Hand-over after the visit to a packaging company that runs its own lines and keeps its own repair crew.

They need a guided pneumatic cylinder on an adjustable bracket, to push, lift and stop cartons. We expect to make 2,000 a year.

**Work**
- Stroke 50 mm. Theoretical force at 6 bar: 121 N out, 104 N back. Supply is 2 to 10 bar.
- 0.8 m/s with a 0.2 kg tool; 0.24 m/s with 5 kg.
- 49 N sideways or downwards at the tool face, up to 24 mm off centre, at full stroke. The tool must not turn.
- A 24 V signal at each end of stroke.

**What it meets**
- The machine frame has a clamp for 20 mm square bar, opening downwards. It takes 40 mm of bar and stands 15 mm out from it all round.
- Their tools have four M5 screws on 54 x 20 mm and two 4 mm dowels, 23 mm apart on the centreline. They change tools at every product change.
- Hoses are 6 mm for extending and 4 mm for returning. On some lines they must enter from the side.
- The input module takes three-pole M8 plugs.

**Setting and room**
- By hand: at least 100 mm in height and 110 mm along the stroke.
- Leads apart, no more than 190 mm wide, 300 mm long with the tool face out, and 190 mm below the frame clamp.
- At most 3.5 kg, because one fitter holds it overhead.

**Repairs**
- A worn cylinder must come off with hand tools, and its replacement must go back without resetting the bracket.
- Seals must be replaceable.
- When the height setting is loosened, nothing may drop on the fitter.

**Surroundings**
Indoors, -5 to 60 °C, with carton dust and damp wiping.

Our shop saws, mills, turns, grinds and hones. Regular suppliers cast, forge, extrude, mould, stamp, bend, weld, plate and anodise, and the usual catalogues cover standard parts.

---

**What the bracket and guide must survive**

The tool load is 49 N at the yoke's face, 62 mm ahead of the housing at full stroke. The heavier load is the stop. The moving parts weigh about 0.28 kg, so the energy is ½ × 0.48 × 0.8² = 0.15 J with the light tool and ½ × 5.28 × 0.24² = 0.15 J with 5 kg. I estimate the resulting knock at 1 kN, to be tested. The bracket is sized for it.

**1. One piston between two guide rods**

121 N at 0.6 MPa needs 201 mm², a 16 mm bore. A 6 mm rod leaves 173 mm² for the return, or 104 N. Two 12 mm pistons with 6 mm rods could also stop the tool turning, but they return with only 2 × 85 × 0.6 = 102 N and double the seals. One piston in the middle does the pushing. Two 10 mm rods, 46 mm apart, do the guiding.

**2. Ball bushes, because friction would eat the return force**

With the load 24 mm off centre, one rod carries about 50 N. Its two 26 mm bushes lie end to end, with centres 26 mm apart. The front one takes 50 × 101 / 26 = 194 N and the rear one 144 N. Plain bushes at a friction of 0.15 would drag with 51 N, half the return force. Ball bushes rated at 510 N roll instead. Each has a lip seal in both ends against carton dust.

The rod bends to 50 × 75 / 98 = 38 MPa. It stands 17 mm out at the rear when retracted, so at full stroke its full diameter is still 2.3 mm behind the last seal lip.

**3. An extruded housing with the piston close to the switches**

The housing is 67 x 32 x 88 mm, in 6063-T6. Extrusion gives the two switch slots and cored holes along the whole length, and 2,000 housings use about 176 m of profile. A die casting would risk pores in a honed bore that holds 10 bar.

The piston axis lies 1.3 mm above the guide plane. This leaves 1.7 mm of wall under the switch slots, or 1.3 mm at the air grooves, where the pressure causes about 1 × 8.4 / 1.3 = 6 MPa, and brings the magnet closer to the switches.

Each top M5 port has a spare in the left side, joined by a cross drilling and plugged until a line needs it. The spares start at the flat side face, because the fittings' 8 mm hexagons would not enter 7.2 mm seats sunk for the plugs. The plugs therefore stand out 1.8 mm. The 2.5 mm drillings pass the air for 0.8 m/s at 0.8 × 201 / 4.9 = 33 m/s.

**4. Caps that a repair crew can take out**

Both caps are turned aluminium with an O-ring. A 20° cone stops each cap inwards and a circlip holds it outwards. Full pressure and the knock put 1.2 kN on the circlip groove, or 55 MPa on its 22 mm² flank. Crimped ends would hold too, but the seals could not be changed.

**5. The end stop**

A 2 mm polyurethane ring snaps onto each end of the piston. The piston is 11.5 mm long: 65.5 mm between the caps, less the stroke and two rings. Grooves in each ring let air onto the whole piston at the start of a stroke.

M3 screws of class 12.9 hold the stainless piston rod at both ends. At 1.2 N·m they give 2 kN, twice the knock.

**6. A steel yoke**

It measures 64 x 30 x 10 mm. Tools are changed often, so the M5 threads and dowel holes are in steel. The rod screws' heads are sunk, so tools lie flat.

**7. Two crossed bars for two settings**

The frame fixes the upright as 20 mm square bar. A slotted plate could give the reach, but two M8 bolts 40 mm apart resist turning with only 1.4 kN × 40 mm = 56 N·m by friction. The knock acts 69 mm above the clamp's middle and turns it with 69 N·m. A second 20 mm bar, crossing the first in a two-part clamp, uses flanks instead.

- Each bar has an M8 set bolt and an M8 side screw, both at 15 N·m. Each presses with 15 / (0.2 × 0.008) = 9.4 kN.
- Over the 52 mm clamp a bar begins to lift at 9.4 × 52 / 6 = 81 N·m and tips at 9.4 × 26 = 244 N·m. At full reach a 5 kg tool adds 49 N × 238 mm = 12 N·m to the knock's 69, so nothing is left before lifting starts. Whether the setting then creeps must be worked out before release.
- The upright is 206 mm long: 40 for the frame, 52 for the clamp and 114 for setting. Its side screw has a dog point in a groove 1.8 mm deep, whose ends stop the clamp from dropping off.
- The carrier bar is 235 mm long and gives 129.5 mm of reach. The plate's leg stops it at one end of the setting. At the other, the loosened bar would leave its clamp if pushed too far forward, so a 24 mm washer is bolted to its rear end. It overlaps the 20.2 mm channel by about 1.9 mm on each side.
- The bars are stainless 304, for damp wiping. Clamp and plate are 6061-T6. In steel they would add about 1.4 kg and break the mass limit.

**8. A plate that puts the cylinder back in place**

The cylinder sits on a 12 mm plate over two centring sleeves. The plate's leg is bolted to the side of the carrier bar. Two 8 mm dowels, 22 mm apart, take 3.2 kN each from the knock, or 35 MPa in the leg.

**9. Air and signals**

A swivelling elbow takes the 6 mm hose at the rear, and a straight fitting the 4 mm hose at the front. Two bought magnetic switches sense the piston through the wall. Their 0.3 m leads end in M8 plugs, and neither lead moves with the yoke.

**Making**

- Housing: extruded, sawn, machined, honed, anodised.
- Caps, piston: turned from bar; the caps anodised.
- Piston rod: turned and ground. Guide rods: bought hardened shafting, both ends turned, one tapped.
- Yoke: milled from flat bar, zinc plated. Cushions: injection moulded.
- Bars: sawn, ends turned, the carrier bar's rear end tapped, then drilled or grooved. Clamp halves: milled. Plate: milled from stock angle.
- Bought: bushes, seals, wear band, magnet, circlips, sleeves, dowels, screws, washers, fittings, switches.

**Assembly and service**

1. Press the ball bushes into the housing from the front. Fit the rear cap and its circlip.
2. Fit the piston's rings and rod, and push it in from the front. Fit the front cap and its circlip.
3. Slide the yoke and guide rods in. Tighten all three yoke screws only now, so that the rods line up with their bushes. Plug the side ports.
4. Join the clamp on its sleeves and press the dowels into the carrier bar. Slide in the bars and bolt the washer to the carrier bar's rear end, then tighten the side screws before the set bolts.
5. Bolt on plate and cylinder, then fit switches, fittings and leads.

Four M4 screws from above release the cylinder, and the bracket stays set. For new seals, take off the yoke and then the circlips.

**Check against the brief**

| Target | Verdict |
|---|---|
| Push, lift and stop cartons | It pushes and stops along a level stroke. Lifting isn't shown: the bracket cannot turn the stroke upright, so the buyer must be asked how cartons are to be lifted |
| Stroke 50 mm | Met: 65.5 − 11.5 − 2 × 2 = 50 mm |
| 121 N out, 104 N back | Met in theory; friction to be tested |
| 2 to 10 bar | Walls and circlip grooves met: 6 and 55 MPa, where 6063-T6 yields at about 170 MPa; the grooves' life under the knock, and starting at 2 bar, to be tested |
| 0.8 m/s with 0.2 kg, 0.24 m/s with 5 kg | Energy 0.15 J in both; speed and cushions to be tested |
| 49 N, 24 mm off centre | Met for the steady load: 194 N on a 510 N bush. Life, and the knock of a heavy tool that sits off centre, to be tested |
| Tool must not turn | Two rods 46 mm apart prevent it; the play left in their bushes is to be measured |
| Reach 110 mm | Met: 129.5 mm. Both settings need a 13 mm spanner and a 4 mm hexagon key; the buyer is to say whether "by hand" allows them |
| Height 100 mm | 114 mm, to be tested on the machine: at the top the elbow stands 33 mm above the upright's end, beside the frame clamp |
| 190 wide, 300 long, 190 below the clamp | Met: 163, 271 and 166 mm; 29 mm in length and 24 mm below are left for the device that carries the clamp |
| Frame clamp 15 mm out from the bar | Met: the plate passes 20 mm from the upright |
| 3.5 kg | Met: the pieces add up to about 2.9 kg; 0.6 kg is left for the device that carries the clamp |
| Tool pattern, hose sizes, plugs | Met: four M5 on 54 x 20 mm, two 4 mm H7 holes 23 mm apart, 6 and 4 mm fittings, three-pin M8 |
| Hoses from the side | To be tried with both hoses. The hexagons have a flat face to lie on, the studs reach 4 − 0.6 = 3.4 mm into 4.6 mm of thread, and the elbow stands 15.4 mm out where the frame clamp leaves 38 − 15 = 23 mm |
| Signal at each end | One switch for each; to be tested |
| Seals replaceable | Met for piston and caps; the rod seal needs its bush pressed out, and the inner lip seals of the ball bushes change only with the bushes. How the crew presses these out and in is still to be settled |
| Cylinder exchange without resetting | Located by sleeves; to be tested with two cylinders |
| Nothing drops when the height is loosened | Missed: with the side screw only eased, the clamp cannot leave the upright, but it can slide down to the groove's end, so the fitter must hold it. Before release, the clamp needs a device that carries it when loosened, to be tried with a 5 kg tool. Still to be worked out is how it holds (2.9 − 0.6 + 5) × 9.81 = 72 N anywhere on the 114 mm and clears the frame clamp |
| -5 to 60 °C, dust, damp wiping | To be tested |

**Weak spots, all still open**

- Full speed and full payload do not go together. The machine's throttles must set the speed.
- The knock also twists the upright with 1 kN × 81.5 mm = 82 N·m. The two screws hold it to about 2 × 9.4 × 9 = 169 N·m. To be tested.
- The housing wall between the front mounting holes and the bush bores is only 0.85 mm, the price of a 67 mm width. Between the screws' counterbores and the switch slots it is 0.55 mm, and under the slots at the circlip grooves about 0.9 mm. Their strength under press fits and screws has to be calculated; if it falls short, the housing must grow.
- The plate reaches 17.5 mm ahead of the retracted yoke and lies 1 mm below it, so tools must not hang lower there. The buyer has yet to confirm that theirs don't.

The device that carries the loosened clamp is not in the model yet.

design.py (build123d, millimetres) builds the pieces and their assembly, and ends with product, the parts list, where each made piece names the folder of its shop programs. Its other words: bodies: what moves as one, the first standing still; joins: how the copies of a body hold; joints: a tree, each at 0 in the pose drawn; after: joints that move first; holds_by: the pair that keeps a setting, or hand, or load; flexible: thin and springy; stops: copies that meet at the end of a range; cables: drawn only; order: each copy with the way it comes from, and how far; show: about six seconds of the product at work; stands: false if it is held, hung or bolted down; mounted: what a wall, door or bench holds; comes_out: pulls right out; tube: a soft hose that may be pinched shut; hosted: borne by the machine named in part_of; part_of: the larger machine; in_place: wound, tied or threaded where it sits; carries: the load of its use; yearly: how many are made in a year; spec: the ratings, loads, sizes and flows of such a product; drives: what moves each axis; tools: tool points with their payload; tolerances: datums, sizes and fits that matter, by piece. Part 1 of 2:

FILE: design.py
"""Guided pneumatic cylinder, bore 16, stroke 50, with ball guides, on a bracket of two crossed square bars."""
import math

from build123d import *


UP, DOWN = (Align.CENTER, Align.CENTER, Align.MIN), (Align.CENTER, Align.CENTER, Align.MAX)
PITCH = {3: 0.5, 4: 0.7, 5: 0.8, 6: 1, 8: 1.25}  # ISO 261 coarse threads
CORE = {3: 2.5, 4: 3.3, 5: 4.2, 6: 5, 8: 6.8}  # tap drills
CLEAR = {3: 3.4, 4: 4.3, 5: 5.5, 6: 6.6}  # ISO 273 clearance holes, M4 of the fine series
DRILL_ANGLE = 140
SINK = 0.25  # countersinks stand this far beyond a thread
LEAD = 0.3  # lead-in of seats and spigots

# Cylinder: y runs from the housing's rear face, z from its underside
BORE, STROKE, PRESSURE, TOP_PRESSURE, SIDE_LOAD = 16, 50, 6, 10, 49  # mm, mm, bar, bar, N
BODY_W, BODY_H, BODY_L, BODY_EDGE = 67, 32, 88, 1
RELIEF_W, RELIEF_H = 12, 0.5
AXIS_Z, GUIDE_Z, GUIDE_X = 17.3, 16, 23
SLOT_X, SLOT_MOUTH, SLOT_W, SLOT_H, SLOT_LIP, SLOT_R = 4, 5.3, 6.4, 5, 1.7, 0.6  # T-slots for type 8 proximity switches
MOUNT_X, MOUNT_YS, MOUNT_SINK_D, MOUNT_SINK_H = 11.5, (26, 66), 7.5, 4.4
MOUNTS = [(side * MOUNT_X, y) for y in MOUNT_YS for side in (-1, 1)]
SLEEVE_D, SLEEVE_BORE, SLEEVE_L, SLEEVE_SEAT = 9, 6.4, 4, 2.1  # centring sleeves ZBH-9 in H7 recesses
SLEEVES = [MOUNTS[0], MOUNTS[3]]
REAR_TAPS, REAR_THREAD, REAR_DRILL = [(-29, 4), (29, 4), (29, 28)], 10, 12  # M5
DOWEL_X, DOWEL_D, DOWEL_H = 12.2, 5, 3  # depth
PORT_X, PORT_YS, PORT_THREAD, PORT_DRILL = -12.3, (10.6, 76.1), 6, 8  # M5 air ports
STUD_L = 4  # ISO 16030 M5 studs of fittings and plugs
SIDE_PORT_Z, SIDE_THREAD, SIDE_DRILL = 27, 4.6, 5.9  # spare M5 ports in the left side, whose flat face takes the fittings' hexagons
BLANK_D, BLANK_H, GASKET_T = 7, 1.2, 0.6  # their plugs, and the sealing rings as tightened
AIR_D, AIR_BORE = 2.5, 2  # the drillings, and the clear bore that each air way needs
POCKET_D, POCKET_X = 14, -5  # a disc cutter's pocket joins each gallery to the drilling that goes straight down from its port
CROSS_L = BODY_W / 2 + PORT_X - 1  # the side drilling ends in the top port
GALLERY_D, GALLERY_W = 16.8, 2.4  # grooves that keep the seals off the pockets' edges
GALLERY_RAMP = 1  # leads the piston seal out of the front groove when it is fitted
SEAT_D, CLIP_GROOVE, CLIP_SLOT, CLIP_T = 17, 17.8, 1.1, 1  # DIN 472 17 x 1
CLIP_BORE, CLIP_GAP, CLIP_HOLE, CLIP_EYE = 13.6, 4.2, 1.7, (3.8, 5.7)
CLIP_LUG = [(2.1, 9), (2.1, 4.5), (3.8, 3.5), (7, 6.7)]
REAR_CAP_Y, FRONT_CAP_Y = 4, 85.4  # the caps' outer faces, the front one
REAR_STOP, FRONT_STOP = 10, 75.5  # the caps' inner faces
REAR_CAP_L, FRONT_CAP_L = REAR_STOP - REAR_CAP_Y, FRONT_CAP_Y - FRONT_STOP
SEAT_H, RAMP_ANGLE = 0.9, 20  # this far behind a cap's face the seat closes to the bore in a cone, which leads the seals in and stops the cap
RAMP_SLOPE = math.tan(math.radians(RAMP_ANGLE))
RAMP_L = (SEAT_D - BORE) / 2 / RAMP_SLOPE
CAP_PLAY = 0.2  # end play between cone and circlip; the cones of housing and caps are gauged to 0.04 along the axis
CAP_FLANGE_D, CAP_SPIGOT_D, CAP_NOSE_D = 16.9, 15.93, 14.5
CAP_FLANGE, CAP_CONE_END = (SEAT_H - CAP_PLAY + (SEAT_D - d) / 2 / RAMP_SLOPE for d in (CAP_FLANGE_D, CAP_SPIGOT_D))
CAP_RING, CAP_GROOVE_D, CAP_GROOVE_W, CAP_LAND = (13.5, 1.5), 13.6, 2, 0.9  # O-ring glands
REAR_NOSE, FRONT_NOSE, BOSS_D, BOSS_H, BOSS_EDGE = 0.5, 2.1, 6.4, 2, 0.4  # the noses
ROD_BUSH_D, ROD_BUSH_L, ROD_BUSH_PRESS = 10, 6, 0.03  # sold s7, in an H7 seat
ROD_SEAL_D, ROD_SEAL_L, ROD_SEAL_SEAT, WIPER_HOLE = 9, 2.6, 8.8, 7.2
LIP = 0.3  # lips and rubber rims are drawn as moulded, this much into what they seal
GUIDE_D, GUIDE_PLAY, GUIDE_OUT, GUIDE_EDGE, GUIDE_TAPER = 10, 0.01, 17, 0.6, 1.5
GUIDE_END_D, GUIDE_THREAD, GUIDE_DRILL = 9.95, 11, 13.5  # the end in the yoke
GUIDE_REAR_BORE = 14.6
GUIDE_BORE, BALL_BUSH_L, BALL_BUSH_PRESS = 17, 26, 0.04  # drawn-cup ball bushes KH 1026-PP; bored H7, the seat is K7 once anodised
BUSH_SEAL_D, BUSH_SEAL_L, BUSH_LIP_AT = 14.4, 2, 0.8  # a lip seal in each end keeps dust out and the life's grease in
GUIDE_SHOULDER = BODY_L - 2 * BALL_BUSH_L  # at full stroke the rods' full diameter still stands 2.3 behind the rearmost lips

# Piston and piston rod, measured from the piston's rear face
CUSHION_T, CUSHION_D, CUSHION_BORE, CUSHION_LIP = 2, 14.5, 9.6, 0.6  # 92 Shore A: 0.15 J at 10 bar squeeze it 0.65, with 1 kN
VENTS, VENT_W, VENT_H = 3, 1.4, 0.9  # grooves that let the air onto the whole piston while the cushion lies on its cap
HUB_D, HUB_H, HUB_NECK, HUB_BEAD_D, HUB_EDGE = 8, 1.2, 0.7, 9, 0.2  # the cushion's lip snaps behind the bead
PISTON_Y = REAR_STOP + CUSHION_T
PISTON_D, PISTON_L = 15.6, FRONT_STOP - CUSHION_T - STROKE - PISTON_Y
SEAL_AT, SEAL_GROOVE_W, SEAL_GROOVE_D, SEAL_W = 1.6, 2.8, 11, 2.3
BAND_AT, BAND_L, BAND_SEAT_D, BAND_D = 5.4, 5, 13.95, 15.95  # the band lies on two shoulders of the piston, and bridges the magnet
MAGNET_BORE, MAGNET_D, MAGNET_L, GROOVE_PLAY = 8.5, 13.5, 3, 0.1
MAGNET_AT, MAGNET_GROOVE_W, BAND_GROOVE_W = BAND_AT + (BAND_L - MAGNET_L) / 2, MAGNET_L + GROOVE_PLAY, BAND_L + GROOVE_PLAY
PISTON_SINK_D, PISTON_SINK_H, ROD_SEAT = 6, 3.8, 3.2
ROD_D, ROD_PLAY, ROD_THREAD, ROD_DRILL = 6, 0.03, 6.5, 8
ROD_RING, ROD_GROOVE_AT, ROD_GROOVE_W, ROD_GROOVE_D = (4.6, 0.8), 0.9, 1.1, 4.75
ROD_FLATS, ROD_FLAT_L, ROD_FLAT_R = 5, 2, 3  # the flats run out in a curve, over which the rod seal is slid
ROD_Y = PISTON_Y + PISTON_L + HUB_H - ROD_SEAT

# Yoke
YOKE_W, YOKE_H, YOKE_T, YOKE_GAP, YOKE_EDGE = 64, 30, 10, 2, 0.3
YOKE_Y = BODY_L + YOKE_GAP
YOKE_SEAT, YOKE_SINK_D, YOKE_SINK_H, YOKE_MID_SINK_D, YOKE_MID_SINK_H = 2, 10, 5.2, 6, 3.5
YOKE_TAPS, YOKE_DOWEL_X, YOKE_DOWEL_D = (54, 20), 11.5, 4  # tool face: four M5 threads, two H7 dowel holes
YOKE_MID = GUIDE_Z - AXIS_Z  # the piston rod's place across the yoke
YOKE_CORNERS = [(sx * YOKE_TAPS[0] / 2, sy * YOKE_TAPS[1] / 2) for sx, sy in ((-1, -1), (1, -1), (1, 1), (-1, 1))]
GUIDE_L = GUIDE_OUT + YOKE_Y + YOKE_SEAT
GUIDE_END_L = YOKE_SEAT + 0.5
ROD_L = YOKE_Y - ROD_Y

# Bracket
BAR, BAR_R, BAR_FACE_D, UPRIGHT_L, CARRIER_L, CARRIER_Y = 20, 1, 20.5, 206, 235, -114
CLAMP, CLAMP_T, CHANNEL_W, CHANNEL_H, CLAMP_Y, CLAMP_EDGE = 52, 31.5, 20.2, 20.2, 7, 0.5
CLAMP_PITCH, CLAMP_SINK_D, CLAMP_SINK_H, CLAMP_THREAD, CLAMP_DRILL = 36, 11, 6.5, 17, 20  # screws that join the halves
CLAMP_SCREWS = [(sx * CLAMP_PITCH / 2, sy * CLAMP_PITCH / 2) for sx, sy in ((-1, -1), (1, -1), (1, 1), (-1, 1))]
CLAMP_SLEEVES = CLAMP_SCREWS[::2]  # centring sleeves round two of them set the channels square to each other
SET_BOLT_L, SET_BOLT_TURNS, WASHER_FACE = 18, 10, 0.4
SIDE_SCREW_L, SIDE_SCREW_TURNS, DOG_D, DOG_L = 16, 13, 5.5, 2.25  # ISO 4028 M8: one in each half presses its bar against the far flank
FLANK_T = (CLAMP + BAR) / 2 - CHANNEL_W  # the channel's play is all on the screw's side
TRACK_W, TRACK_H = 6, 1.8  # the dog point runs in a groove of the upright, so that the loosened clamp cannot drop off
PLATE_W, PLATE_L, PLATE_T, PLATE_X, PLATE_Y, PLATE_EDGE, PLATE_CORNER = 100, 100, 12, -51.5, 17.5, 0.5, 1
LEG_H, LEG_L, LEG_R = 65, 50, 8.5  # the plate is an angle whose leg is cut back to pass the clamp
BAR_BOLT_YS, WASHER_T = (88, 110), 1.6
BAR_PIN_YS, BAR_PIN_D, BAR_PIN_L, BAR_PIN_LEAD = (77, 99), 8, 24, 1.6  # ISO 8734 dowels: the knock's 69 N m is 3.2 kN on each, 35 MPa in the leg
BAR_PIN_OVER, BAR_PIN_SEAT_D = 0.01, 7.98  # sold m6: pressed into the bar, and without play in the leg's H7 holes
BAR_PIN_DRILL_D, BAR_PIN_REAM, BAR_PIN_DRILL = 7.8, 13, 14  # their blind holes in the bar
STOP_D, STOP_T, STOP_BOLT_L, STOP_THREAD, STOP_DRILL = 24, 2, 16, 16, 20  # a washer wider than the channel, on an M8 bolt, keeps the carrier bar in its clamp
BASE_Z = 78  # top of the plate
SPLIT_X, CARRIER_Z = PLATE_X - BAR, CLAMP / 2
HEIGHT_RANGE = [0, UPRIGHT_L - CLAMP]  # both settings go on until a bar's end is flush with the clamp
TRACK_L = HEIGHT_RANGE[1] + DOG_D
REACH_RANGE = [CLAMP_Y + CLAMP / 2 - (PLATE_Y + PLATE_L - LEG_L), CLAMP_Y - CLAMP / 2 - CARRIER_Y]

# Switches, fittings and leads
SWITCH_W, SWITCH_H, SWITCH_NOSE, SWITCH_TAIL, SWITCH_LIFT = 5.1, 4.6, 20, 12, 0.2
SWITCH_HEAD_D, SWITCH_HEAD_H, GROMMET_D, GROMMET_L = 4.5, 1.2, 3.8, 3
WING_W, WING_L, WING_T = 6.2, 3.6, 2  # the metal nut across each switch
WING_Z = SLOT_H - SLOT_LIP - WING_T
SWITCHES = [(SLOT_X, 62.3), (-SLOT_X, 8.4)]  # extended, retracted; each senses 11 ahead of its screw, and gets about 5 mT for the 2.8 that it needs
SWITCH_TOP = SWITCH_LIFT + SWITCH_H
LEAD_Z = SWITCH_LIFT + SWITCH_H / 2
FITTING_HEX, FITTING_HEX_H, FITTING_H, FITTING_D, FITTING_TUBE, FITTING_TURN = 8, 7.5, 8.5, 7.8, 4, 15
ORIFICE, RELEASE_D, RELEASE_L, BEAD = 2.5, 6.2, 3, 0.8  # a bead keeps each release collar in its body
ELBOW_TURN, ELBOW_Z, ELBOW_HEX_H, ELBOW_D, SOCKET_D, SOCKET_FROM, SOCKET_TO = 14, 9, 3.5, 8.8, 10.6, 4.2, 12.2
COLLAR_D, COLLAR_AT, COLLAR_T = 11.6, 13, 2.2
ELBOW_SPIGOT = (5.5, 6)  # diameter, top
ELBOW_MOUTH = Plane(origin=(0, 0, ELBOW_Z), x_dir=(1, 0, 0), z_dir=(0, -1, 0))  # along the tube
COLLET_D, COLLET_L, RIB_W = 7.6, 4, 1.6
COLLET_BEAD = [(COLLET_D + BEAD, SOCKET_TO - COLLET_L), (COLLET_D + BEAD, SOCKET_TO - COLLET_L + BEAD), (COLLET_D, SOCKET_TO - COLLET_L + BEAD)]
TUBE_D, TUBE_BORE, TUBE_FROM, TUBE_BEND_R, TUBE_BEND, TUBE_CUT = 6, 4, 2, 70, 17, 35
TAG_W, TAG_L, TAG_T, TAGS = 12, 9, 0.15, [(16, 78.5), (-23, 20.5)]
LEAD_D, MARKER_D, MARKER_L, TIE_BUNDLE, TIE_W, TIE_T, TIE_HEAD = 2.9, 3.5, 13, 7.2, 2.5, 1, (4.6, 4.6, 3.6)
PLUG_NUT_AT, PLUG_HEX, PLUG_GRIP_D, PLUG_THREAD, PLUG_END, PIN_CIRCLE = 27, 9, 9.3, (33, 38.5), 40, 3.4  # EN 61076-2-104 M8, three pins
PLUG_GRIP_L, PLUG_FLUTES = 3.2, 16
PLUG_CUP_D, PLUG_LIP_D, PLUG_CUP_BORE, PIN_L, PIN_FLOOR = 6.1, 6.6, 5.2, 5, 34
PINS = [(PIN_CIRCLE / 2, 0), (-PIN_CIRCLE / 2, 0), (0, PIN_CIRCLE / 2)]  # pins 1 and 3 opposite, pin 4 square to them: the plug goes in one way only


def turned(profile):
    """Revolves a half section, given as (diameter, z), about z."""
    with BuildPart() as body:
        with BuildSketch(Plane.XZ):
            Polygon(*[(d / 2, z) for d, z in profile], align=None)
        revolve(axis=Axis.Z)
    return body.part


def point_of(d):
    """Height of a drill's point."""
    return d / 2 / math.tan(math.radians(DRILL_ANGLE / 2))


def tapped(m, thread, drill=None):
    """A countersunk thread down from z = 0: blind with its tap drill's hole, or through."""
    mouth = [(0, 0), (m + 2 * SINK, 0), (m, -SINK), (m, -thread)]
    if drill is None:
        return turned(mouth + [(0, -thread)])
    return turned(mouth + [(CORE[m], -thread), (CORE[m], -drill), (0, -drill - point_of(CORE[m]))])


def recess(d, depth):
    """A flat-bottomed seat down from z = 0, with its lead-in."""
    return turned([(0, 0), (d + 2 * LEAD, 0), (d, -LEAD), (d, -depth), (0, -depth)])


def cut(tool, *places):
    """Takes the tool's shape out of the part being built, at each place."""
    with Locations(*places):
        add(tool, mode=Mode.SUBTRACT)


def facing(normal, *points):
    return [Plane(origin=p, z_dir=normal) for p in points]


def housing_section():
    """The extruded outline: x across, y up."""
    with BuildSketch() as section:
        Rectangle(BODY_W, BODY_H, align=(Align.CENTER, Align.MIN))
        chamfer(section.vertices(), BODY_EDGE)
        Trapezoid(RELIEF_W, RELIEF_H, 45, align=(Align.CENTER, Align.MIN), mode=Mode.SUBTRACT)
        with Locations(*[(side * SLOT_X, BODY_H - SLOT_H) for side in (-1, 1)]):
            Rectangle(SLOT_W, SLOT_H - SLOT_LIP, align=(Align.CENTER, Align.MIN), mode=Mode.SUBTRACT)
            Rectangle(SLOT_MOUTH, SLOT_H, align=(Align.CENTER, Align.MIN), mode=Mode.SUBTRACT)
        fillet([v for v in section.vertices() if abs(v.Y - BODY_H + SLOT_H) < 0.01], SLOT_R)
    return section.sketch


def barrel():
    """The cylinder's bore from rear to front: cap seats with their circlip grooves and cones, and air galleries."""
    def groove(d, wall, start, width, ramp=0):
        return [(wall, start - ramp), (d, start), (d, start + width), (wall, start + width)]
    rear, front = REAR_CAP_Y + SEAT_H, FRONT_CAP_Y - SEAT_H
    return turned([(0, 0), (SEAT_D + 2 * LEAD, 0), (SEAT_D, LEAD), *groove(CLIP_GROOVE, SEAT_D, REAR_CAP_Y - CLIP_T, CLIP_SLOT),
                   (SEAT_D, rear), (BORE, rear + RAMP_L),
                   *[p for y, ramp in zip(PORT_YS, (0, GALLERY_RAMP)) for p in groove(GALLERY_D, BORE, y - GALLERY_W / 2, GALLERY_W, ramp)],
                   (BORE, front - RAMP_L), (SEAT_D, front), *groove(CLIP_GROOVE, SEAT_D, FRONT_CAP_Y + CLIP_T - CLIP_SLOT, CLIP_SLOT),
                   (SEAT_D, BODY_L - LEAD), (SEAT_D + 2 * LEAD, BODY_L), (0, BODY_L)])


def make_housing():
    section, bore = housing_section(), barrel()
    guide = turned([(0, 0), (GUIDE_REAR_BORE + 2 * SINK, 0), (GUIDE_REAR_BORE, SINK), (GUIDE_REAR_BORE, GUIDE_SHOULDER), (GUIDE_BORE, GUIDE_SHOULDER),
                    (GUIDE_BORE, BODY_L - LEAD), (GUIDE_BORE + 2 * LEAD, BODY_L), (0, BODY_L)])
    rear_tap, port, side_port = tapped(5, REAR_THREAD, REAR_DRILL), tapped(5, PORT_THREAD, PORT_DRILL), tapped(5, SIDE_THREAD, SIDE_DRILL)
    feed, cross = (turned([(0, 0), (AIR_D, 0), (AIR_D, length), (0, length + point_of(AIR_D))]) for length in (BODY_H - AXIS_Z, CROSS_L))
    sleeve_seat = recess(SLEEVE_D, SLEEVE_SEAT)
    with BuildPart() as housing:
        extrude(Plane.XZ * section, amount=BODY_L, dir=(0, 1, 0))
        cut(bore, *facing((0, 1, 0), (0, 0, AXIS_Z)))
        cut(guide, *facing((0, 1, 0), (-GUIDE_X, 0, GUIDE_Z), (GUIDE_X, 0, GUIDE_Z)))
        with Locations(*[(x, y, BODY_H) for x, y in MOUNTS]):
            CounterBoreHole(CLEAR[4] / 2, MOUNT_SINK_D / 2, MOUNT_SINK_H)
        cut(sleeve_seat, *facing((0, 0, -1), *[(x, y, 0) for x, y in MOUNTS]))
        cut(rear_tap, *facing((0, -1, 0), *[(x, 0, z) for x, z in REAR_TAPS]))
        with Locations(*facing((0, -1, 0), (-DOWEL_X, 0, GUIDE_Z), (DOWEL_X, 0, GUIDE_Z))):
            Hole(DOWEL_D / 2, DOWEL_H)
        top = [(PORT_X, y, BODY_H) for y in PORT_YS]
        cut(port, *top)
        cut(feed, *facing((0, 0, -1), *top))
        with Locations(*facing((0, 1, 0), *[(POCKET_X, y, AXIS_Z) for y in PORT_YS])):
            Cylinder(POCKET_D / 2, GALLERY_W, mode=Mode.SUBTRACT)
        side = [(-BODY_W / 2, y, SIDE_PORT_Z) for y in PORT_YS]
        cut(side_port, *facing((-1, 0, 0), *side))
        cut(cross, *facing((1, 0, 0), *side))
    return housing.part


def cap_outside(length, nose):
    """A cap's outside from its inner face to its outer face: nose, spigot with the O-ring's gland, cone, flange."""
    flange, gland = length - CAP_FLANGE, nose + CAP_LAND
    return [(CAP_NOSE_D, 0), (CAP_NOSE_D, nose), (CAP_SPIGOT_D - 2 * LEAD, nose), (CAP_SPIGOT_D, nose + LEAD),
            (CAP_SPIGOT_D, gland), (CAP_GROOVE_D, gland), (CAP_GROOVE_D, gland + CAP_GROOVE_W), (CAP_SPIGOT_D, gland + CAP_GROOVE_W),
            (CAP_SPIGOT_D, length - CAP_CONE_END), (CAP_FLANGE_D, flange), (CAP_FLANGE_D, length)]


def make_rear_cap():
    top = REAR_CAP_L + BOSS_H
    return turned([(0, 0), *cap_outside(REAR_CAP_L, REAR_NOSE), (BOSS_D, REAR_CAP_L), (BOSS_D, top - BOSS_EDGE), (BOSS_D - 2 * BOSS_EDGE, top), (0, top)])


def make_front_cap():
    return turned([*cap_outside(FRONT_CAP_L, FRONT_NOSE), (WIPER_HOLE, FRONT_CAP_L), (WIPER_HOLE, ROD_SEAL_SEAT), (ROD_SEAL_D, ROD_SEAL_SEAT),
                   (ROD_SEAL_D, ROD_BUSH_L), (ROD_BUSH_D, ROD_BUSH_L), (ROD_BUSH_D, LEAD), (ROD_BUSH_D + 2 * LEAD, 0)])


def make_piston():
    def groove(rim, root, at, width, *inner):
        return [(rim, at), (root, at), *inner, (root, at + width), (rim, at + width)]
    rear, front = -HUB_H, PISTON_L + HUB_H
    grooves = [*groove(PISTON_D, SEAL_GROOVE_D, SEAL_AT, SEAL_GROOVE_W),
               *groove(PISTON_D, BAND_SEAT_D, BAND_AT, BAND_GROOVE_W, *groove(BAND_SEAT_D, MAGNET_BORE, MAGNET_AT, MAGNET_GROOVE_W))]
    hub = [(PISTON_D, -LEAD), (PISTON_D - 2 * LEAD, 0), (HUB_D, 0), (HUB_D, HUB_NECK), (HUB_BEAD_D, HUB_NECK), (HUB_BEAD_D, HUB_H - HUB_EDGE), (HUB_BEAD_D - 2 * HUB_EDGE, HUB_H)]
    return turned([(PISTON_SINK_D, rear), *[(d, -z) for d, z in reversed(hub)], *grooves, *[(d, PISTON_L + z) for d, z in hub],
                   (ROD_D + 2 * LEAD, front), (ROD_D, front - LEAD), (ROD_D, front - ROD_SEAT), (CLEAR[3], front - ROD_SEAT),
                   (CLEAR[3], rear + PISTON_SINK_H), (PISTON_SINK_D, rear + PISTON_SINK_H)])


def make_piston_rod():
    d, thread = ROD_D - ROD_PLAY, tapped(3, ROD_THREAD, ROD_DRILL)
    bar = turned([(0, 0), (d - 2 * LEAD, 0), (d, LEAD), (d, ROD_GROOVE_AT), (ROD_GROOVE_D, ROD_GROOVE_AT), (ROD_GROOVE_D, ROD_GROOVE_AT + ROD_GROOVE_W),
                  (d, ROD_GROOVE_AT + ROD_GROOVE_W), (d, ROD_L - LEAD), (d - 2 * LEAD, ROD_L), (0, ROD_L)])
    with BuildPart() as rod:
        add(bar)
        cut(thread, *facing((0, 0, -1), (0, 0, 0)), *facing((0, 0, 1), (0, 0, ROD_L)))
        with BuildSketch(Plane.XZ):  # spanner flats
            with Locations(*[(side * (ROD_FLATS / 2 + ROD_FLAT_R), ROD_L) for side in (-1, 1)]):
                SlotCenterToCenter(2 * ROD_FLAT_L, 2 * ROD_FLAT_R, rotation=90)
        extrude(amount=ROD_D, both=True, mode=Mode.SUBTRACT)
    return rod.part


def make_guide_rod():
    d, thread = GUIDE_D - GUIDE_PLAY, tapped(5, GUIDE_THREAD, GUIDE_DRILL)
    bar = turned([(0, 0), (d - 2 * GUIDE_EDGE, 0), (d, GUIDE_TAPER), (d, GUIDE_L - GUIDE_END_L), (GUIDE_END_D, GUIDE_L - GUIDE_END_L),
                  (GUIDE_END_D, GUIDE_L - LEAD), (GUIDE_END_D - 2 * LEAD, GUIDE_L), (0, GUIDE_L)])
    with BuildPart() as rod:
        add(bar)
        cut(thread, (0, 0, GUIDE_L))
    return rod.part


def ring(outer, bore, length, edge=0):
    with BuildPart() as part:
        Cylinder(outer / 2, length, align=UP)
        if edge:
            chamfer(part.edges().filter_by(GeomType.CIRCLE), edge)
        Hole(bore / 2)
    return part.part


def make_cushion():
    with BuildPart() as cushion:
        Cylinder(CUSHION_D / 2, CUSHION_T, align=UP)
        with Locations((0, 0, CUSHION_T)):
            CounterBoreHole(HUB_D / 2, CUSHION_BORE / 2, CUSHION_T - CUSHION_LIP)
            with PolarLocations(CUSHION_D / 2, VENTS):
                Box(CUSHION_D / 2, VENT_W, VENT_H, align=DOWN, mode=Mode.SUBTRACT)
    return cushion.part


def make_yoke():
    seat, thread = recess(GUIDE_D, YOKE_SEAT), tapped(5, YOKE_T)
    with BuildPart() as yoke:
        Box(YOKE_W, YOKE_H, YOKE_T, align=UP)
        chamfer(yoke.faces().sort_by(Axis.Z)[-1].edges(), YOKE_EDGE)
        with Locations((-GUIDE_X, 0, YOKE_T), (GUIDE_X, 0, YOKE_T)):
            CounterBoreHole(CLEAR[5] / 2, YOKE_SINK_D / 2, YOKE_SINK_H)
        cut(seat, *facing((0, 0, -1), (-GUIDE_X, 0, 0), (GUIDE_X, 0, 0)))
        with Locations((0, YOKE_MID, YOKE_T)):
            CounterBoreHole(CLEAR[3] / 2, YOKE_MID_SINK_D / 2, YOKE_MID_SINK_H)
        cut(thread, *[(x, y, YOKE_T) for x, y in YOKE_CORNERS])
        with Locations((-YOKE_DOWEL_X, 0, YOKE_T), (YOKE_DOWEL_X, 0, YOKE_T)):
            CounterSinkHole(YOKE_DOWEL_D / 2, YOKE_DOWEL_D / 2 + LEAD, counter_sink_angle=90)
    return yoke.part


def make_adapter_plate():
    """Drawn where it lies under the housing, its top face at z = 0."""
    seat, bolt_thread, pin_hole = recess(SLEEVE_D, SLEEVE_SEAT), tapped(6, PLATE_T), recess(BAR_PIN_D, PLATE_T)
    bolts, pins = (facing((-1, 0, 0), *[(PLATE_X, y, CARRIER_Z - BASE_Z) for y in ys]) for ys in (BAR_BOLT_YS, BAR_PIN_YS))
    front = PLATE_Y + PLATE_L
    with BuildPart() as plate:
        with Locations((PLATE_X, PLATE_Y, 0)):
            Box(PLATE_W, PLATE_L, PLATE_T, align=(Align.MIN, Align.MIN, Align.MAX))
        with Locations((PLATE_X, front, 0)):
            Box(PLATE_T, LEG_L, LEG_H, align=(Align.MIN, Align.MAX, Align.MAX))
        with BuildSketch(Plane.YZ.offset(PLATE_X)):  # the cutter's radius between leg and plate
            with Locations((front - LEG_L - LEG_R, -PLATE_T - LEG_R)):
                Rectangle(LEG_R, LEG_R, align=Align.MIN)
                Circle(LEG_R, mode=Mode.SUBTRACT)
        extrude(amount=PLATE_T)
        chamfer(plate.faces().sort_by(Axis.Z)[-1].edges(), PLATE_EDGE)
        with BuildSketch() as outline:
            with Locations((PLATE_X, PLATE_Y)):
                Rectangle(PLATE_W, PLATE_L, align=Align.MIN)
            chamfer(outline.vertices(), PLATE_CORNER)
        extrude(amount=-LEG_H, mode=Mode.INTERSECT)
        with Locations(*MOUNTS):
            CounterSinkHole(4 / 2, 4 / 2 + SINK, counter_sink_angle=90)  # M4
        cut(seat, *SLEEVES)
        cut(bolt_thread, *bolts)
        cut(pin_hole, *pins)
    return plate.part


def square_bar(length):
    """Square bar along z, both ends faced and their corners turned off at 45 degrees."""
    ends = turned([(0, 0), (BAR_FACE_D, 0), (BAR_FACE_D + BAR, BAR / 2), (BAR_FACE_D + BAR, length - BAR / 2), (BAR_FACE_D, length), (0, length)])
    with BuildPart() as bar:
        with BuildSketch():
            RectangleRounded(BAR, BAR, BAR_R)
        extrude(amount=length)
        add(ends, mode=Mode.INTERSECT)
    return bar.part


def make_upright_bar():
    blank = square_bar(UPRIGHT_L)
    with BuildPart() as bar:
        add(blank)
        with BuildSketch(Plane.XZ.offset(-BAR / 2)):
            with Locations((0, UPRIGHT_L / 2)):
                SlotOverall(TRACK_L, TRACK_W, rotation=90)
        extrude(amount=TRACK_H, mode=Mode.SUBTRACT)
    return bar.part


def make_carrier_bar():
    blank, thread = square_bar(CARRIER_L), tapped(8, STOP_THREAD, STOP_DRILL)
    pin_hole = turned([(0, 0), (BAR_PIN_SEAT_D + 2 * LEAD, 0), (BAR_PIN_SEAT_D, -LEAD), (BAR_PIN_SEAT_D, -BAR_PIN_REAM), (BAR_PIN_DRILL_D, -BAR_PIN_REAM),
                       (BAR_PIN_DRILL_D, -BAR_PIN_DRILL), (0, -BAR_PIN_DRILL - point_of(BAR_PIN_DRILL_D))])
    bolts, pins = (facing((1, 0, 0), *[(BAR / 2, 0, y - CARRIER_Y) for y in ys]) for ys in (BAR_BOLT_YS, BAR_PIN_YS))
    with BuildPart() as bar:
        add(blank)
        with Locations(*bolts):
            Hole(CLEAR[6] / 2)
        cut(thread, *facing((0, 0, -1), (0, 0, 0)))
        cut(pin_hole, *pins)
    return bar.part


def clamp_half():
    """A block on its parting face z = 0, with the bar's channel along x, the set bolt's thread in its back and the side screw's in one flank."""
    thread, side_thread, seat = tapped(8, CLAMP_T - CHANNEL_H), tapped(8, FLANK_T), recess(SLEEVE_D, SLEEVE_SEAT)
    with BuildPart() as half:
        Box(CLAMP, CLAMP, CLAMP_T, align=UP)
        chamfer(half.edges().filter_by(Plane.XY), CLAMP_EDGE)
        with Locations((0, -BAR / 2, 0)):
            Box(CLAMP, CHANNEL_W, CHANNEL_H, align=(Align.CENTER, Align.MIN, Align.MIN), mode=Mode.SUBTRACT)
        cut(thread, (0, 0, CLAMP_T))
        cut(side_thread, *facing((0, 1, 0), (0, CLAMP / 2, BAR / 2)))
        cut(seat, *facing((0, 0, -1), *[(x, y, 0) for x, y in CLAMP_SLEEVES]))
    return half.part


def make_upright_clamp():
    block = clamp_half()
    with BuildPart() as half:
        add(block)
        with Locations(*[(x, y, CLAMP_T) for x, y in CLAMP_SCREWS]):
            CounterBoreHole(CLEAR[6] / 2, CLAMP_SINK_D / 2, CLAMP_SINK_H)
    return half.part


def make_carrier_clamp():
    block, thread = clamp_half(), tapped(6, CLAMP_THREAD, CLAMP_DRILL)
    with BuildPart() as half:
        add(block)
        cut(thread, *facing((0, 0, -1), *[(x, y, 0) for x, y in CLAMP_SCREWS]))
    return half.part


# Bought parts

def hex_socket(z, flats, depth):
    with BuildPart() as key:
        with BuildSketch(Plane.XY.offset(z)):
            RegularPolygon(flats / 2, 6, major_radius=False)
        extrude(amount=-depth)
    return key.part


def shank(m, length):
    tip = 0.6 * PITCH[m]
    return [(m, 0), (m, tip - length), (m - 2 * tip, -length), (0, -length)]


def make_cap_screw(m, length):
    """ISO 4762."""
    head, key = {3: (5.5, 2.5), 4: (7, 3), 5: (8.5, 4), 6: (10, 5)}[m]
    blank, socket = turned([(0, m), (0.9 * head, m), (head, 0.9 * m), (head, 0), *shank(m, length)]), hex_socket(m, key, 0.55 * m)
    with BuildPart() as screw:
        add(blank)
        add(socket, mode=Mode.SUBTRACT)
    return screw.part


def hexagon(flats, z, height):
    """A hexagon with chamfered corners."""
    corner = 0.1 * flats
    cones = turned([(0, z), (flats, z), (1.3 * flats, z + corner), (1.3 * flats, z + height - corner), (flats, z + height), (0, z + height)])
    prism = hex_socket(z + height, flats, height)
    with BuildPart() as part:
        add(prism)
        add(cones, mode=Mode.INTERSECT)
    return part.part


def make_hex_bolt(m, length):
    """ISO 4017."""
    flats, height = {6: (10, 4), 8: (13, 5.3)}[m]
    head, stem = hexagon(flats, WASHER_FACE, height - WASHER_FACE), turned([(0, WASHER_FACE), (0.9 * flats, WASHER_FACE), (0.9 * flats, 0), *shank(m, length)])
    with BuildPart() as bolt:
        add([head, stem])
    return bolt.part


def make_side_screw():
    """ISO 4028 M8, the tip of its dog point at z = 0."""
    edge = (8 - CORE[8]) / 2
    blank = turned([(0, 0), (DOG_D, 0), (DOG_D, DOG_L), (CORE[8], DOG_L), (8, DOG_L + edge), (8, SIDE_SCREW_L - edge), (CORE[8], SIDE_SCREW_L), (0, SIDE_SCREW_L)])
    socket = hex_socket(SIDE_SCREW_L, 4, 5)
    with BuildPart() as screw:
        add(blank)
        add(socket, mode=Mode.SUBTRACT)
    return screw.part


def make_dowel():
    """ISO 8734, with its lead at z = 0."""
    d = BAR_PIN_D + BAR_PIN_OVER
    tip = d - 2 * BAR_PIN_LEAD * math.tan(math.radians(15))
    return turned([(0, 0), (tip, 0), (d, BAR_PIN_LEAD), (d, BAR_PIN_L - LEAD), (d - 2 * LEAD, BAR_PIN_L), (0, BAR_PIN_L)])


def make_washer():
    return ring(12, 6.4, WASHER_T)


def make_stop_washer():
    return ring(STOP_D, 8.4, STOP_T)


def make_port_plug():
    blank, socket = turned([(0, BLANK_H), (BLANK_D, BLANK_H), (BLANK_D, 0), *shank(5, STUD_L)]), hex_socket(BLANK_H, 2.5, 2.2)
    with BuildPart() as plug:
        add(blank)
        add(socket, mode=Mode.SUBTRACT)
    return plug.part


def make_gasket():
    return ring(BLANK_D, 5.05, GASKET_T)


def make_o_ring(bore, cord):
    with BuildPart() as seal:
        Torus((bore + cord) / 2, cord / 2)
    return seal.part


def make_circlip():
    with BuildPart() as clip:
        with BuildSketch():
            Circle(CLIP_GROOVE / 2)
            Circle(CLIP_BORE / 2, mode=Mode.SUBTRACT)
            Polygon(*CLIP_LUG, align=None)
            mirror(about=Plane.YZ)
            Circle(CLIP_GROOVE / 2, mode=Mode.INTERSECT)
            Rectangle(CLIP_GAP, CLIP_GROOVE, align=(Align.CENTER, Align.MIN), mode=Mode.SUBTRACT)
            with Locations(*[(side * CLIP_EYE[0], CLIP_EYE[1]) for side in (-1, 1)]):
                Circle(CLIP_HOLE / 2, mode=Mode.SUBTRACT)
        extrude(amount=CLIP_T)
    return clip.part


def make_ball_bush():
    sleeve = ring(GUIDE_BORE + BALL_BUSH_PRESS, GUIDE_D + 0.04, BALL_BUSH_L, LEAD)
    with BuildPart() as bush:
        add(sleeve)
        with Locations((0, 0, 0), (0, 0, BALL_BUSH_L)):  # the seals' seats
            Cylinder(BUSH_SEAL_D / 2, 2 * BUSH_SEAL_L, mode=Mode.SUBTRACT)
    return bush.part


def make_bush_seal():
    """Its outer face lies at z = 0, flush with the bush's end."""
    lip, root = GUIDE_D - LIP, GUIDE_D + 1.6
    return turned([(root + 1, 0), (BUSH_SEAL_D, 0), (BUSH_SEAL_D, BUSH_SEAL_L), (root, BUSH_SEAL_L), (lip, BUSH_LIP_AT + 0.4), (lip, BUSH_LIP_AT), (root + 1, BUSH_LIP_AT + 0.4)])


def make_rod_bush():
    return ring(ROD_BUSH_D + ROD_BUSH_PRESS, ROD_D, ROD_BUSH_L, LEAD)


def make_sleeve():
    return ring(SLEEVE_D - 0.02, SLEEVE_BORE, SLEEVE_L, LEAD)


def make_rod_seal():
    """Its lips open toward the pressure at z = 0; the wiper stands out through the cap."""
    rod, mid, wiper = ROD_D - ROD_PLAY, (ROD_D + ROD_SEAL_D) / 2, ROD_SEAL_L + 1.2
    return turned([(rod - LIP, 0), (mid - 0.5, 0), (mid, 1.1), (mid + 0.5, 0), (ROD_SEAL_D + LIP, 0), (ROD_SEAL_D + LIP, 0.5), (ROD_SEAL_D, 1.4), (ROD_SEAL_D, ROD_SEAL_L),
                   (WIPER_HOLE - 0.2, ROD_SEAL_L), (rod + 0.6, wiper), (rod - LIP, wiper), (rod - LIP, wiper - 0.3), (rod + 0.3, ROD_SEAL_L), (rod - LIP, 0.5)])


def make_piston_seal():
    """Double acting; its crown is drawn as moulded, a little over the bore."""
    with BuildPart() as seal:
        with BuildSketch(Plane.XZ):
            with Locations((SEAL_GROOVE_D / 2, 0)):
                RectangleRounded((BORE - SEAL_GROOVE_D) / 2 + 0.35, SEAL_W, 0.9, align=(Align.MIN, Align.CENTER))
        revolve(axis=Axis.Z)
    return seal.part


def split_ring(outer, bore, length, gap):
    closed = ring(outer, bore, length)
    with BuildPart() as part:
        add(closed)
        Box(gap, outer, length, align=(Align.CENTER, Align.MIN, Align.MIN), mode=Mode.SUBTRACT)
    return part.part


def make_magnet():
    return split_ring(MAGNET_D, MAGNET_BORE, MAGNET_L, 0.4)


def make_wear_band():
    return split_ring(BAND_D, BAND_SEAT_D, BAND_L, 0.8)


def make_switch():
    """On the slot's floor, about its screw; the screw lifts the nut's wings against the slot's lips."""
    grommet = turned([(0, 0), (GROMMET_D, 0), (GROMMET_D - 0.4, GROMMET_L), (0, GROMMET_L)])
    with BuildPart() as switch:
        with Locations((0, -SWITCH_TAIL, SWITCH_LIFT)):
            Box(SWITCH_W, SWITCH_NOSE + SWITCH_TAIL, SWITCH_H, align=(Align.CENTER, Align.MIN, Align.MIN))
        fillet(switch.edges().filter_by(Axis.Y), 0.5)
        with Locations((0, 0, WING_Z)):
            Box(WING_W, WING_L, SWITCH_H, align=UP, mode=Mode.SUBTRACT)
        with Locations(*facing((0, -1, 0), (0, -SWITCH_TAIL, LEAD_Z))):
            add(grommet)
        with Locations((0, 0, SWITCH_TOP)):
            CounterBoreHole(CLEAR[3] / 2, SWITCH_HEAD_D / 2 + 0.1, SWITCH_HEAD_H + 0.1)
    return switch.part


def make_switch_nut():
    with BuildPart() as nut:
        Box(WING_W, WING_L, WING_T, align=UP)
        Hole(3 / 2)  # M3
    return nut.part


def make_switch_screw():
    neck = SWITCH_TOP - SWITCH_HEAD_H
    blank = turned([(0, 0), (2.4, 0), (3, 0.3), (3, neck), (SWITCH_HEAD_D, neck), (SWITCH_HEAD_D, SWITCH_TOP - 0.2), (SWITCH_HEAD_D - 0.4, SWITCH_TOP), (0, SWITCH_TOP)])
    socket = hex_socket(SWITCH_TOP, 1.5, 1.8)
    with BuildPart() as screw:
        add(blank)
        add(socket, mode=Mode.SUBTRACT)
    return screw.part


def make_fitting():
    body = turned([(0, FITTING_H), (FITTING_D - 0.6, FITTING_H), (FITTING_D, FITTING_H - 0.3), (FITTING_D, 0), *shank(5, STUD_L)])
    nut = hexagon(FITTING_HEX, 0, FITTING_HEX_H)
    with BuildPart() as fitting:
        add([body, nut])
        with Locations((0, 0, FITTING_H)):
            CounterBoreHole(ORIFICE / 2, FITTING_TUBE / 2 + 0.05, FITTING_H - 1)
            Hole(RELEASE_D / 2, RELEASE_L)
        with Locations((0, 0, FITTING_H - RELEASE_L)):
            Cylinder((RELEASE_D + BEAD) / 2, BEAD, align=UP, mode=Mode.SUBTRACT)
    return fitting.part


def make_fitting_collar():
    top, bore = RELEASE_L + 0.6, FITTING_TUBE + 0.1
    return turned([(bore, 0), (RELEASE_D + BEAD, 0), (RELEASE_D + BEAD, BEAD), (RELEASE_D, BEAD), (RELEASE_D, top), (bore, top)])


def make_elbow_stud():
    stem = turned([(0, ELBOW_SPIGOT[1]), (ELBOW_SPIGOT[0], ELBOW_SPIGOT[1]), (ELBOW_SPIGOT[0], 0), *shank(5, STUD_L)])
    nut = hexagon(FITTING_HEX, 0, ELBOW_HEX_H)
    with BuildPart() as stud:
        add([stem, nut])
        Hole(ORIFICE / 2)
    return stud.part


def make_elbow_body():
    socket = turned([(0, 0), (ELBOW_D, 0), (ELBOW_D, SOCKET_FROM), (SOCKET_D - 1, SOCKET_FROM), (SOCKET_D, SOCKET_FROM + 0.5), (SOCKET_D, SOCKET_TO), (0, SOCKET_TO)])
    way = turned([(0, -ORIFICE / 2), (TUBE_BORE, -ORIFICE / 2), (TUBE_BORE, TUBE_FROM), (TUBE_D, TUBE_FROM), (TUBE_D, SOCKET_TO - COLLET_L), *COLLET_BEAD, (COLLET_D, SOCKET_TO), (0, SOCKET_TO)])
    with BuildPart() as body:
        with Locations((0, 0, ELBOW_HEX_H)):
            Cylinder(ELBOW_D / 2 - 0.1, ELBOW_Z - ELBOW_HEX_H, align=UP)
        with Locations(ELBOW_MOUTH):
            add(socket)
            Sphere(ELBOW_D / 2 + 0.05)
        with BuildSketch(Plane.YZ) as rib:  # a rib runs over the bend
            with Locations((-SOCKET_FROM - 0.5, ELBOW_HEX_H)):
                Rectangle(SOCKET_FROM + ELBOW_D / 2 + 1.1, ELBOW_Z + SOCKET_D / 2 - ELBOW_HEX_H - 0.1, align=(Align.MIN, Align.MIN))
            fillet(rib.vertices().group_by(Axis.X)[-1].sort_by(Axis.Y)[-1], ELBOW_D / 2)
        extrude(amount=RIB_W / 2, both=True)
        cut(way, ELBOW_MOUTH)
        Cylinder(ELBOW_SPIGOT[0] / 2, ELBOW_SPIGOT[1], align=UP, mode=Mode.SUBTRACT)
        Cylinder(ORIFICE / 2, ELBOW_Z, align=UP, mode=Mode.SUBTRACT)
    return body.part


def make_elbow_rim():
    return ring(SOCKET_D - 0.2, COLLET_D, 0.6)


def make_elbow_collar():
    """The release collar with the collet, whose claws bite into the tube."""
    end, claw = COLLAR_AT + COLLAR_T, SOCKET_TO - COLLET_L + 0.5
    return turned([(TUBE_D + 0.1, SOCKET_TO - COLLET_L), *COLLET_BEAD, (COLLET_D, COLLAR_AT), (COLLAR_D - 0.6, COLLAR_AT), (COLLAR_D, COLLAR_AT + 0.3),
                   (COLLAR_D, end - 0.4), (COLLAR_D - 0.8, end), (TUBE_D + 0.1, end),
                   (TUBE_D + 0.1, claw + 1), (TUBE_D - 0.3, claw), (TUBE_D + 0.1, claw)])


def make_air_tube():
    with BuildPart() as tube:
        with BuildLine(Plane.XZ) as path:
            straight = Line((0, TUBE_FROM), (0, COLLAR_AT + COLLAR_T))
            bend = JernArc(straight @ 1, straight % 1, TUBE_BEND_R, -TUBE_BEND)
        with BuildSketch(Plane.XY.offset(TUBE_FROM)):
            Circle(TUBE_D / 2)
            Circle(TUBE_BORE / 2, mode=Mode.SUBTRACT)
        sweep(path=path.line)
        end = path.wire()
        split(bisect_by=Plane(origin=end @ 0.93, z_dir=(end % 1) + Vector(0.3, math.tan(math.radians(TUBE_CUT)), 0)), keep=Keep.BOTTOM)
    return tube.part


def make_tag():
    with BuildPart() as tag:
        Box(TAG_W, TAG_L, TAG_T, align=UP)
    return tag.part


def make_marker():
    return ring(MARKER_D, LEAD_D, MARKER_L)


def make_tie():
    with BuildPart() as tie:
        Cylinder(TIE_BUNDLE / 2 + TIE_T, TIE_W)
        with Locations((TIE_BUNDLE / 2 + TIE_HEAD[2] / 2 + 0.2, 0, 0)):
            Box(TIE_HEAD[2], *TIE_HEAD[:2])
        fillet(tie.edges().filter_by(Axis.X).filter_by(lambda e: abs(e.center().Z) > TIE_W / 2 + 0.1), 0.6)
        Hole(TIE_BUNDLE / 2)
    return tie.part


def make_plug_body():
    """Moulded onto the lead, which enters at z = 0 through a ribbed strain relief."""
    ribs = [p for z, d in ((5, 7), (7.4, 7.2), (9.8, 7.4)) for p in ((d, z), (d - 0.8, z + 0.2), (d - 0.8, z + 0.7), (d, z + 0.9))]
    shell = turned([(0, 0), (7.2, 0), (8.2, 0.6), (8.2, 2.4), (7, 3.4), *ribs, (7.6, 12), (9.2, 16), (9.2, PLUG_NUT_AT - 0.5), (8.6, PLUG_NUT_AT),
                   (PLUG_CUP_D, PLUG_NUT_AT), (PLUG_CUP_D, PLUG_THREAD[1]), (PLUG_LIP_D, PLUG_THREAD[1]), (PLUG_LIP_D, PLUG_END),
                    (PLUG_CUP_BORE, PLUG_END), (PLUG_CUP_BORE, PIN_FLOOR), (0, PIN_FLOOR)])
    pin = make_plug_pin()
    with BuildPart() as body:
        add(shell)
        cut(pin, *[(x, y, PIN_FLOOR) for x, y in PINS])
    return body.part


def make_plug_nut():
    start, end = PLUG_THREAD
    sleeve = turned([(PLUG_CUP_D, PLUG_NUT_AT), (PLUG_HEX - 0.4, PLUG_NUT_AT), (PLUG_HEX - 0.4, start - PLUG_GRIP_L), (PLUG_GRIP_D, start - PLUG_GRIP_L),
                     (PLUG_GRIP_D, start), (8, start), (8, end - 0.5), (7, end), (PLUG_CUP_D, end)])
    flats = hexagon(PLUG_HEX, PLUG_NUT_AT, 2.6)
    with BuildPart() as nut:
        add([sleeve, flats])
        Cylinder(PLUG_CUP_D / 2, PLUG_END, align=UP, mode=Mode.SUBTRACT)
        with Locations((0, 0, start)):
            with PolarLocations(PLUG_GRIP_D / 2, PLUG_FLUTES):  # straight knurl
                Box(0.45, 0.45, PLUG_GRIP_L, rotation=(0, 0, 45), align=DOWN, mode=Mode.SUBTRACT)
    return nut.part


def make_plug_pin():
    return turned([(0, -4), (1.6, -4), (1.6, -2), (1, -2), (1, PIN_L - 0.4), (0.4, PIN_L), (0, PIN_L)])


# Places

def along_y(x, y, z):
    """A piece's z toward the yoke."""
    return Location((x, y, z), (-90, 0, 0))


def against_y(x, y, z):
    return Location((x, y, z), (90, 0, 0))


def on_axis(y):
    return along_y(0, y, BASE_Z + AXIS_Z)


def on_guides(y):
    return [along_y(side * GUIDE_X, y, BASE_Z + GUIDE_Z) for side in (-1, 1)]


def aimed(start, end):
    return Plane(origin=start, z_dir=Vector(end) - Vector(start)).location


def step(start, toward, length):
    return tuple(Vector(start) + (Vector(toward) - Vector(start)).normalized() * length)


TOP_Z = BASE_Z + BODY_H
SLOT_Z = TOP_Z - SLOT_H
LEFT, RIGHT = Rot(0, -90, 0), Rot(0, 90, 0)  # a piece's z toward -x, +x
ELBOW = Location((PORT_X, PORT_YS[0], TOP_Z + GASKET_T), (0, 0, ELBOW_TURN))
FITTING = Location((PORT_X, PORT_YS[1], TOP_Z + GASKET_T), (0, 0, FITTING_TURN))
ELBOW_WAY = (ELBOW * ELBOW_MOUTH.location).z_axis.direction
SIDE_PORTS = [Pos(-BODY_W / 2, y, BASE_Z + SIDE_PORT_Z) * LEFT for y in PORT_YS]
BUSHES = [place for y in (GUIDE_SHOULDER, GUIDE_SHOULDER + BALL_BUSH_L) for place in on_guides(y)]
BUSH_ENDS = (Pos(0, 0, 0), Location((0, 0, BALL_BUSH_L), (180, 0, 0)))
SET_BOLTS = [(SPLIT_X - BAR - SET_BOLT_L, CLAMP_Y, CARRIER_Z), (SPLIT_X + BAR + SET_BOLT_L, CLAMP_Y, CARRIER_Z)]
SIDE_SCREWS = [(SPLIT_X - BAR / 2, CLAMP_Y + BAR / 2 - TRACK_H, CARRIER_Z), (SPLIT_X + BAR / 2, CLAMP_Y, CARRIER_Z - BAR / 2)]  # their tips

# Each lead leaves its switch, makes one loop through the tie and ends in its plug
TIE_AT, TIE_WAY = Vector(16, -52, 92.5), Vector(0.42, -0.91, 0).normalized()
TIE = Plane(origin=TIE_AT, x_dir=Vector(0, 0, 1).cross(TIE_WAY), z_dir=TIE_WAY)

STRANDS = [tuple(TIE_AT + TIE.x_dir * (side * LEAD_D / 2) + Vector(0, 0, level * LEAD_D / 2)) for level in (-1, 1) for side in (-1, 1)]
LEAD_STARTS = [(x, y - SWITCH_TAIL - GROMMET_L, SLOT_Z + LEAD_Z) for x, y in SWITCHES]
PLUGS = [((87, -74.5, 88), (116, -49, 79.5)), ((76, -58.5, 90), (106.5, -32, 88))]  # entry, and where it points
MARKERS = [((SLOT_X, 45, SLOT_Z + LEAD_Z), (SLOT_X, 30, SLOT_Z + LEAD_Z)), ((72.5, -83.5, 89.5), (83.5, -77, 88.5)),
           ((-2.5, -13.5, 106.5), (4, -25, 104)), ((62, -71.5, 90), (71.5, -62.5, 90))]


def lead(moving, start, first, loop, tail, markers, plug, strands):
    """Points and directions along a lead: straight through its markers, the tie and the plug's entry, smooth between.
    Its first points, which move with the switch, belong to the bodies in moving."""
    def through(marker):
        return [(p, Vector(marker[1]) - Vector(marker[0])) for p in (marker[0], step(*marker, MARKER_L))]
    free = lambda points: [(p, None) for p in points]
    way = [(start, Vector(0, -1, 0)), *through(markers[0]), *first, (strands[0], TIE_WAY), *free(loop), (strands[1], TIE_WAY), *free(tail),
           *through(markers[1]), (plug[0], Vector(plug[1]) - Vector(plug[0]))]
    bodies = moving + ["carrier"] * len(way)
    return [[bodies[k], list(p), list((d or Vector(way[k + 1][0]) - Vector(way[k - 1][0])).normalized())] for k, (p, d) in enumerate(way)]


LEADS = [lead(["front switch"] * 3, LEAD_STARTS[0], [((SLOT_X + 1, 6, SLOT_Z + LEAD_Z), Vector(0, -1, 0)), ((6.2, -10, 106.5), None), ((7, -24, 101), None), ((10.3, -38, 93), None)],
              [(17, -63.5, 87), (14.5, -73, 85), (5, -77.5, 84), (-6.5, -72, 85), (-16.5, -58, 87), (-14, -48, 89), (-2.5, -44, 91), (8.5, -46.5, 93)],
              [(21, -65, 92.5), (28, -79, 91), (38.5, -85, 90), (52, -86.5, 89.5), (63, -86, 89.5)], MARKERS[:2], PLUGS[0], STRANDS[::2]),
         lead(["rear switch"], LEAD_STARTS[1], [((11, -36, 98), None)],
              [(20.3, -63.5, 88), (18.5, -74.5, 87), (9, -80, 87), (-3, -75.5, 88), (-15.5, -63.5, 91), (-21, -48, 93), (-17.5, -37.5, 94), (-7.5, -34, 95), (6.5, -39.5, 96)],
              [(22, -62.5, 95), (28.5, -72.5, 94), (42, -77.5, 92), (53.5, -76, 91)], MARKERS[2:], PLUGS[1], STRANDS[1::2])]

if __name__ == "__main__":
    guide_rod, ball_bush, bush_seal, cushion = make_guide_rod(), make_ball_bush(), make_bush_seal(), make_cushion()
    side_screw, dowel, switch_nut = make_side_screw(), make_dowel(), make_switch_nut()
    cap_ring, circlip, port_plug, sleeve, washer = make_o_ring(*CAP_RING), make_circlip(), make_port_plug(), make_sleeve(), make_washer()
    rod_screw, guide_screw, mount_screw, clamp_screw = make_cap_screw(3, 12), make_cap_screw(5, 12), make_cap_screw(4, 35), make_cap_screw(6, 40)
    set_bolt, bar_bolt, switch, switch_screw = make_hex_bolt(8, SET_BOLT_L), make_hex_bolt(6, 35), make_switch(), make_switch_screw()
    plug_body, plug_nut, plug_pin, tag, marker, gasket = make_plug_body(), make_plug_nut(), make_plug_pin(), make_tag(), make_marker(), make_gasket()
    split_plane, gland = Pos(SPLIT_X, CLAMP_Y, CARRIER_Z), CAP_LAND + CAP_GROOVE_W / 2
    assembly = Compound(children=[
        Pos(SPLIT_X - BAR / 2, CLAMP_Y, 0) * make_upright_bar(),  # Upright bar-1
        split_plane * LEFT * make_upright_clamp(),  # Upright clamp-1
        split_plane * RIGHT * Rot(0, 0, -90) * make_carrier_clamp(),  # Carrier clamp-1
        *[split_plane * LEFT * Pos(x, y, CLAMP_T - CLAMP_SINK_H) * clamp_screw for x, y in CLAMP_SCREWS],  # Clamp screw, thread lock
        *[Pos(at) * way * set_bolt for at, way in zip(SET_BOLTS, (LEFT, RIGHT))],  # Set bolt, locking patch
        *[Location(at, turn) * side_screw for at, turn in zip(SIDE_SCREWS, ((-90, 0, 0), (180, 0, 0)))],  # Side screw, locking patch
        along_y(SPLIT_X + BAR / 2, CARRIER_Y, CARRIER_Z) * make_carrier_bar(),  # Carrier bar-1
        against_y(SPLIT_X + BAR / 2, CARRIER_Y, CARRIER_Z) * make_stop_washer(),  # Stop washer-1
        against_y(SPLIT_X + BAR / 2, CARRIER_Y - STOP_T, CARRIER_Z) * make_hex_bolt(8, STOP_BOLT_L),  # Stop bolt, thread lock-1
        Pos(0, 0, BASE_Z) * make_adapter_plate(),  # Adapter plate-1
        *[Pos(SPLIT_X, y, CARRIER_Z) * LEFT * washer for y in BAR_BOLT_YS],  # Washer
        *[Pos(SPLIT_X - WASHER_T, y, CARRIER_Z) * LEFT * Rot(0, 0, 30) * bar_bolt for y in BAR_BOLT_YS],  # Plate bolt, thread lock
        *[Pos(x, y, BASE_Z - SLEEVE_SEAT) * sleeve for x, y in SLEEVES],  # Centring sleeve
        *[split_plane * LEFT * Pos(x, y, -SLEEVE_SEAT) * sleeve for x, y in CLAMP_SLEEVES],  # Centring sleeve
        *[Pos(PLATE_X + BAR_PIN_L / 2, y, CARRIER_Z) * LEFT * dowel for y in BAR_PIN_YS],  # Dowel pin
        Pos(0, 0, BASE_Z) * make_housing(),  # Housing-1
        *[Pos(x, y, TOP_Z - MOUNT_SINK_H) * mount_screw for x, y in MOUNTS],  # Mounting screw, thread lock
        *[place * ball_bush for place in BUSHES],  # Ball bush
        *[place * end * bush_seal for place in BUSHES for end in BUSH_ENDS],  # Bush seal
        against_y(0, REAR_STOP, BASE_Z + AXIS_Z) * make_rear_cap(),  # Rear cap-1
        on_axis(FRONT_STOP) * make_front_cap(),  # Front cap-1
        *[on_axis(y) * cap_ring for y in (REAR_STOP - REAR_NOSE - gland, FRONT_STOP + FRONT_NOSE + gland)],  # Cap O-ring
        *[against_y(0, y, BASE_Z + AXIS_Z) * circlip for y in (REAR_CAP_Y, FRONT_CAP_Y + CLIP_T)],  # Circlip
        on_axis(FRONT_STOP) * make_rod_bush(),  # Rod bush-1
        on_axis(FRONT_STOP + ROD_SEAL_SEAT - ROD_SEAL_L) * make_rod_seal(),  # Rod seal-1
        *[place * gasket for place in SIDE_PORTS],  # Sealing ring
        *[place * Pos(0, 0, GASKET_T) * port_plug for place in SIDE_PORTS],  # Port plug
        on_axis(PISTON_Y) * make_piston(),  # Piston-1
        on_axis(PISTON_Y + SEAL_AT + SEAL_GROOVE_W / 2) * make_piston_seal(),  # Piston seal-1
        on_axis(PISTON_Y + MAGNET_AT) * make_magnet(),  # Magnet ring-1
        on_axis(PISTON_Y + BAND_AT) * Rot(0, 0, 180) * make_wear_band(),  # Wear band-1
        *[place * cushion for place in (against_y(0, PISTON_Y, BASE_Z + AXIS_Z), on_axis(PISTON_Y + PISTON_L))],  # Cushion
        on_axis(ROD_Y) * make_piston_rod(),  # Piston rod-1
        on_axis(ROD_Y + ROD_GROOVE_AT + ROD_GROOVE_W / 2) * make_o_ring(*ROD_RING),  # Rod O-ring-1
        against_y(0, PISTON_Y - HUB_H + PISTON_SINK_H, BASE_Z + AXIS_Z) * rod_screw,  # Rod screw, thread lock-1
        on_axis(YOKE_Y + YOKE_T - YOKE_MID_SINK_H) * rod_screw,  # Rod screw, thread lock-2
        along_y(0, YOKE_Y, BASE_Z + GUIDE_Z) * make_yoke(),  # Yoke-1
        *[place * guide_rod for place in on_guides(-GUIDE_OUT)],  # Guide rod
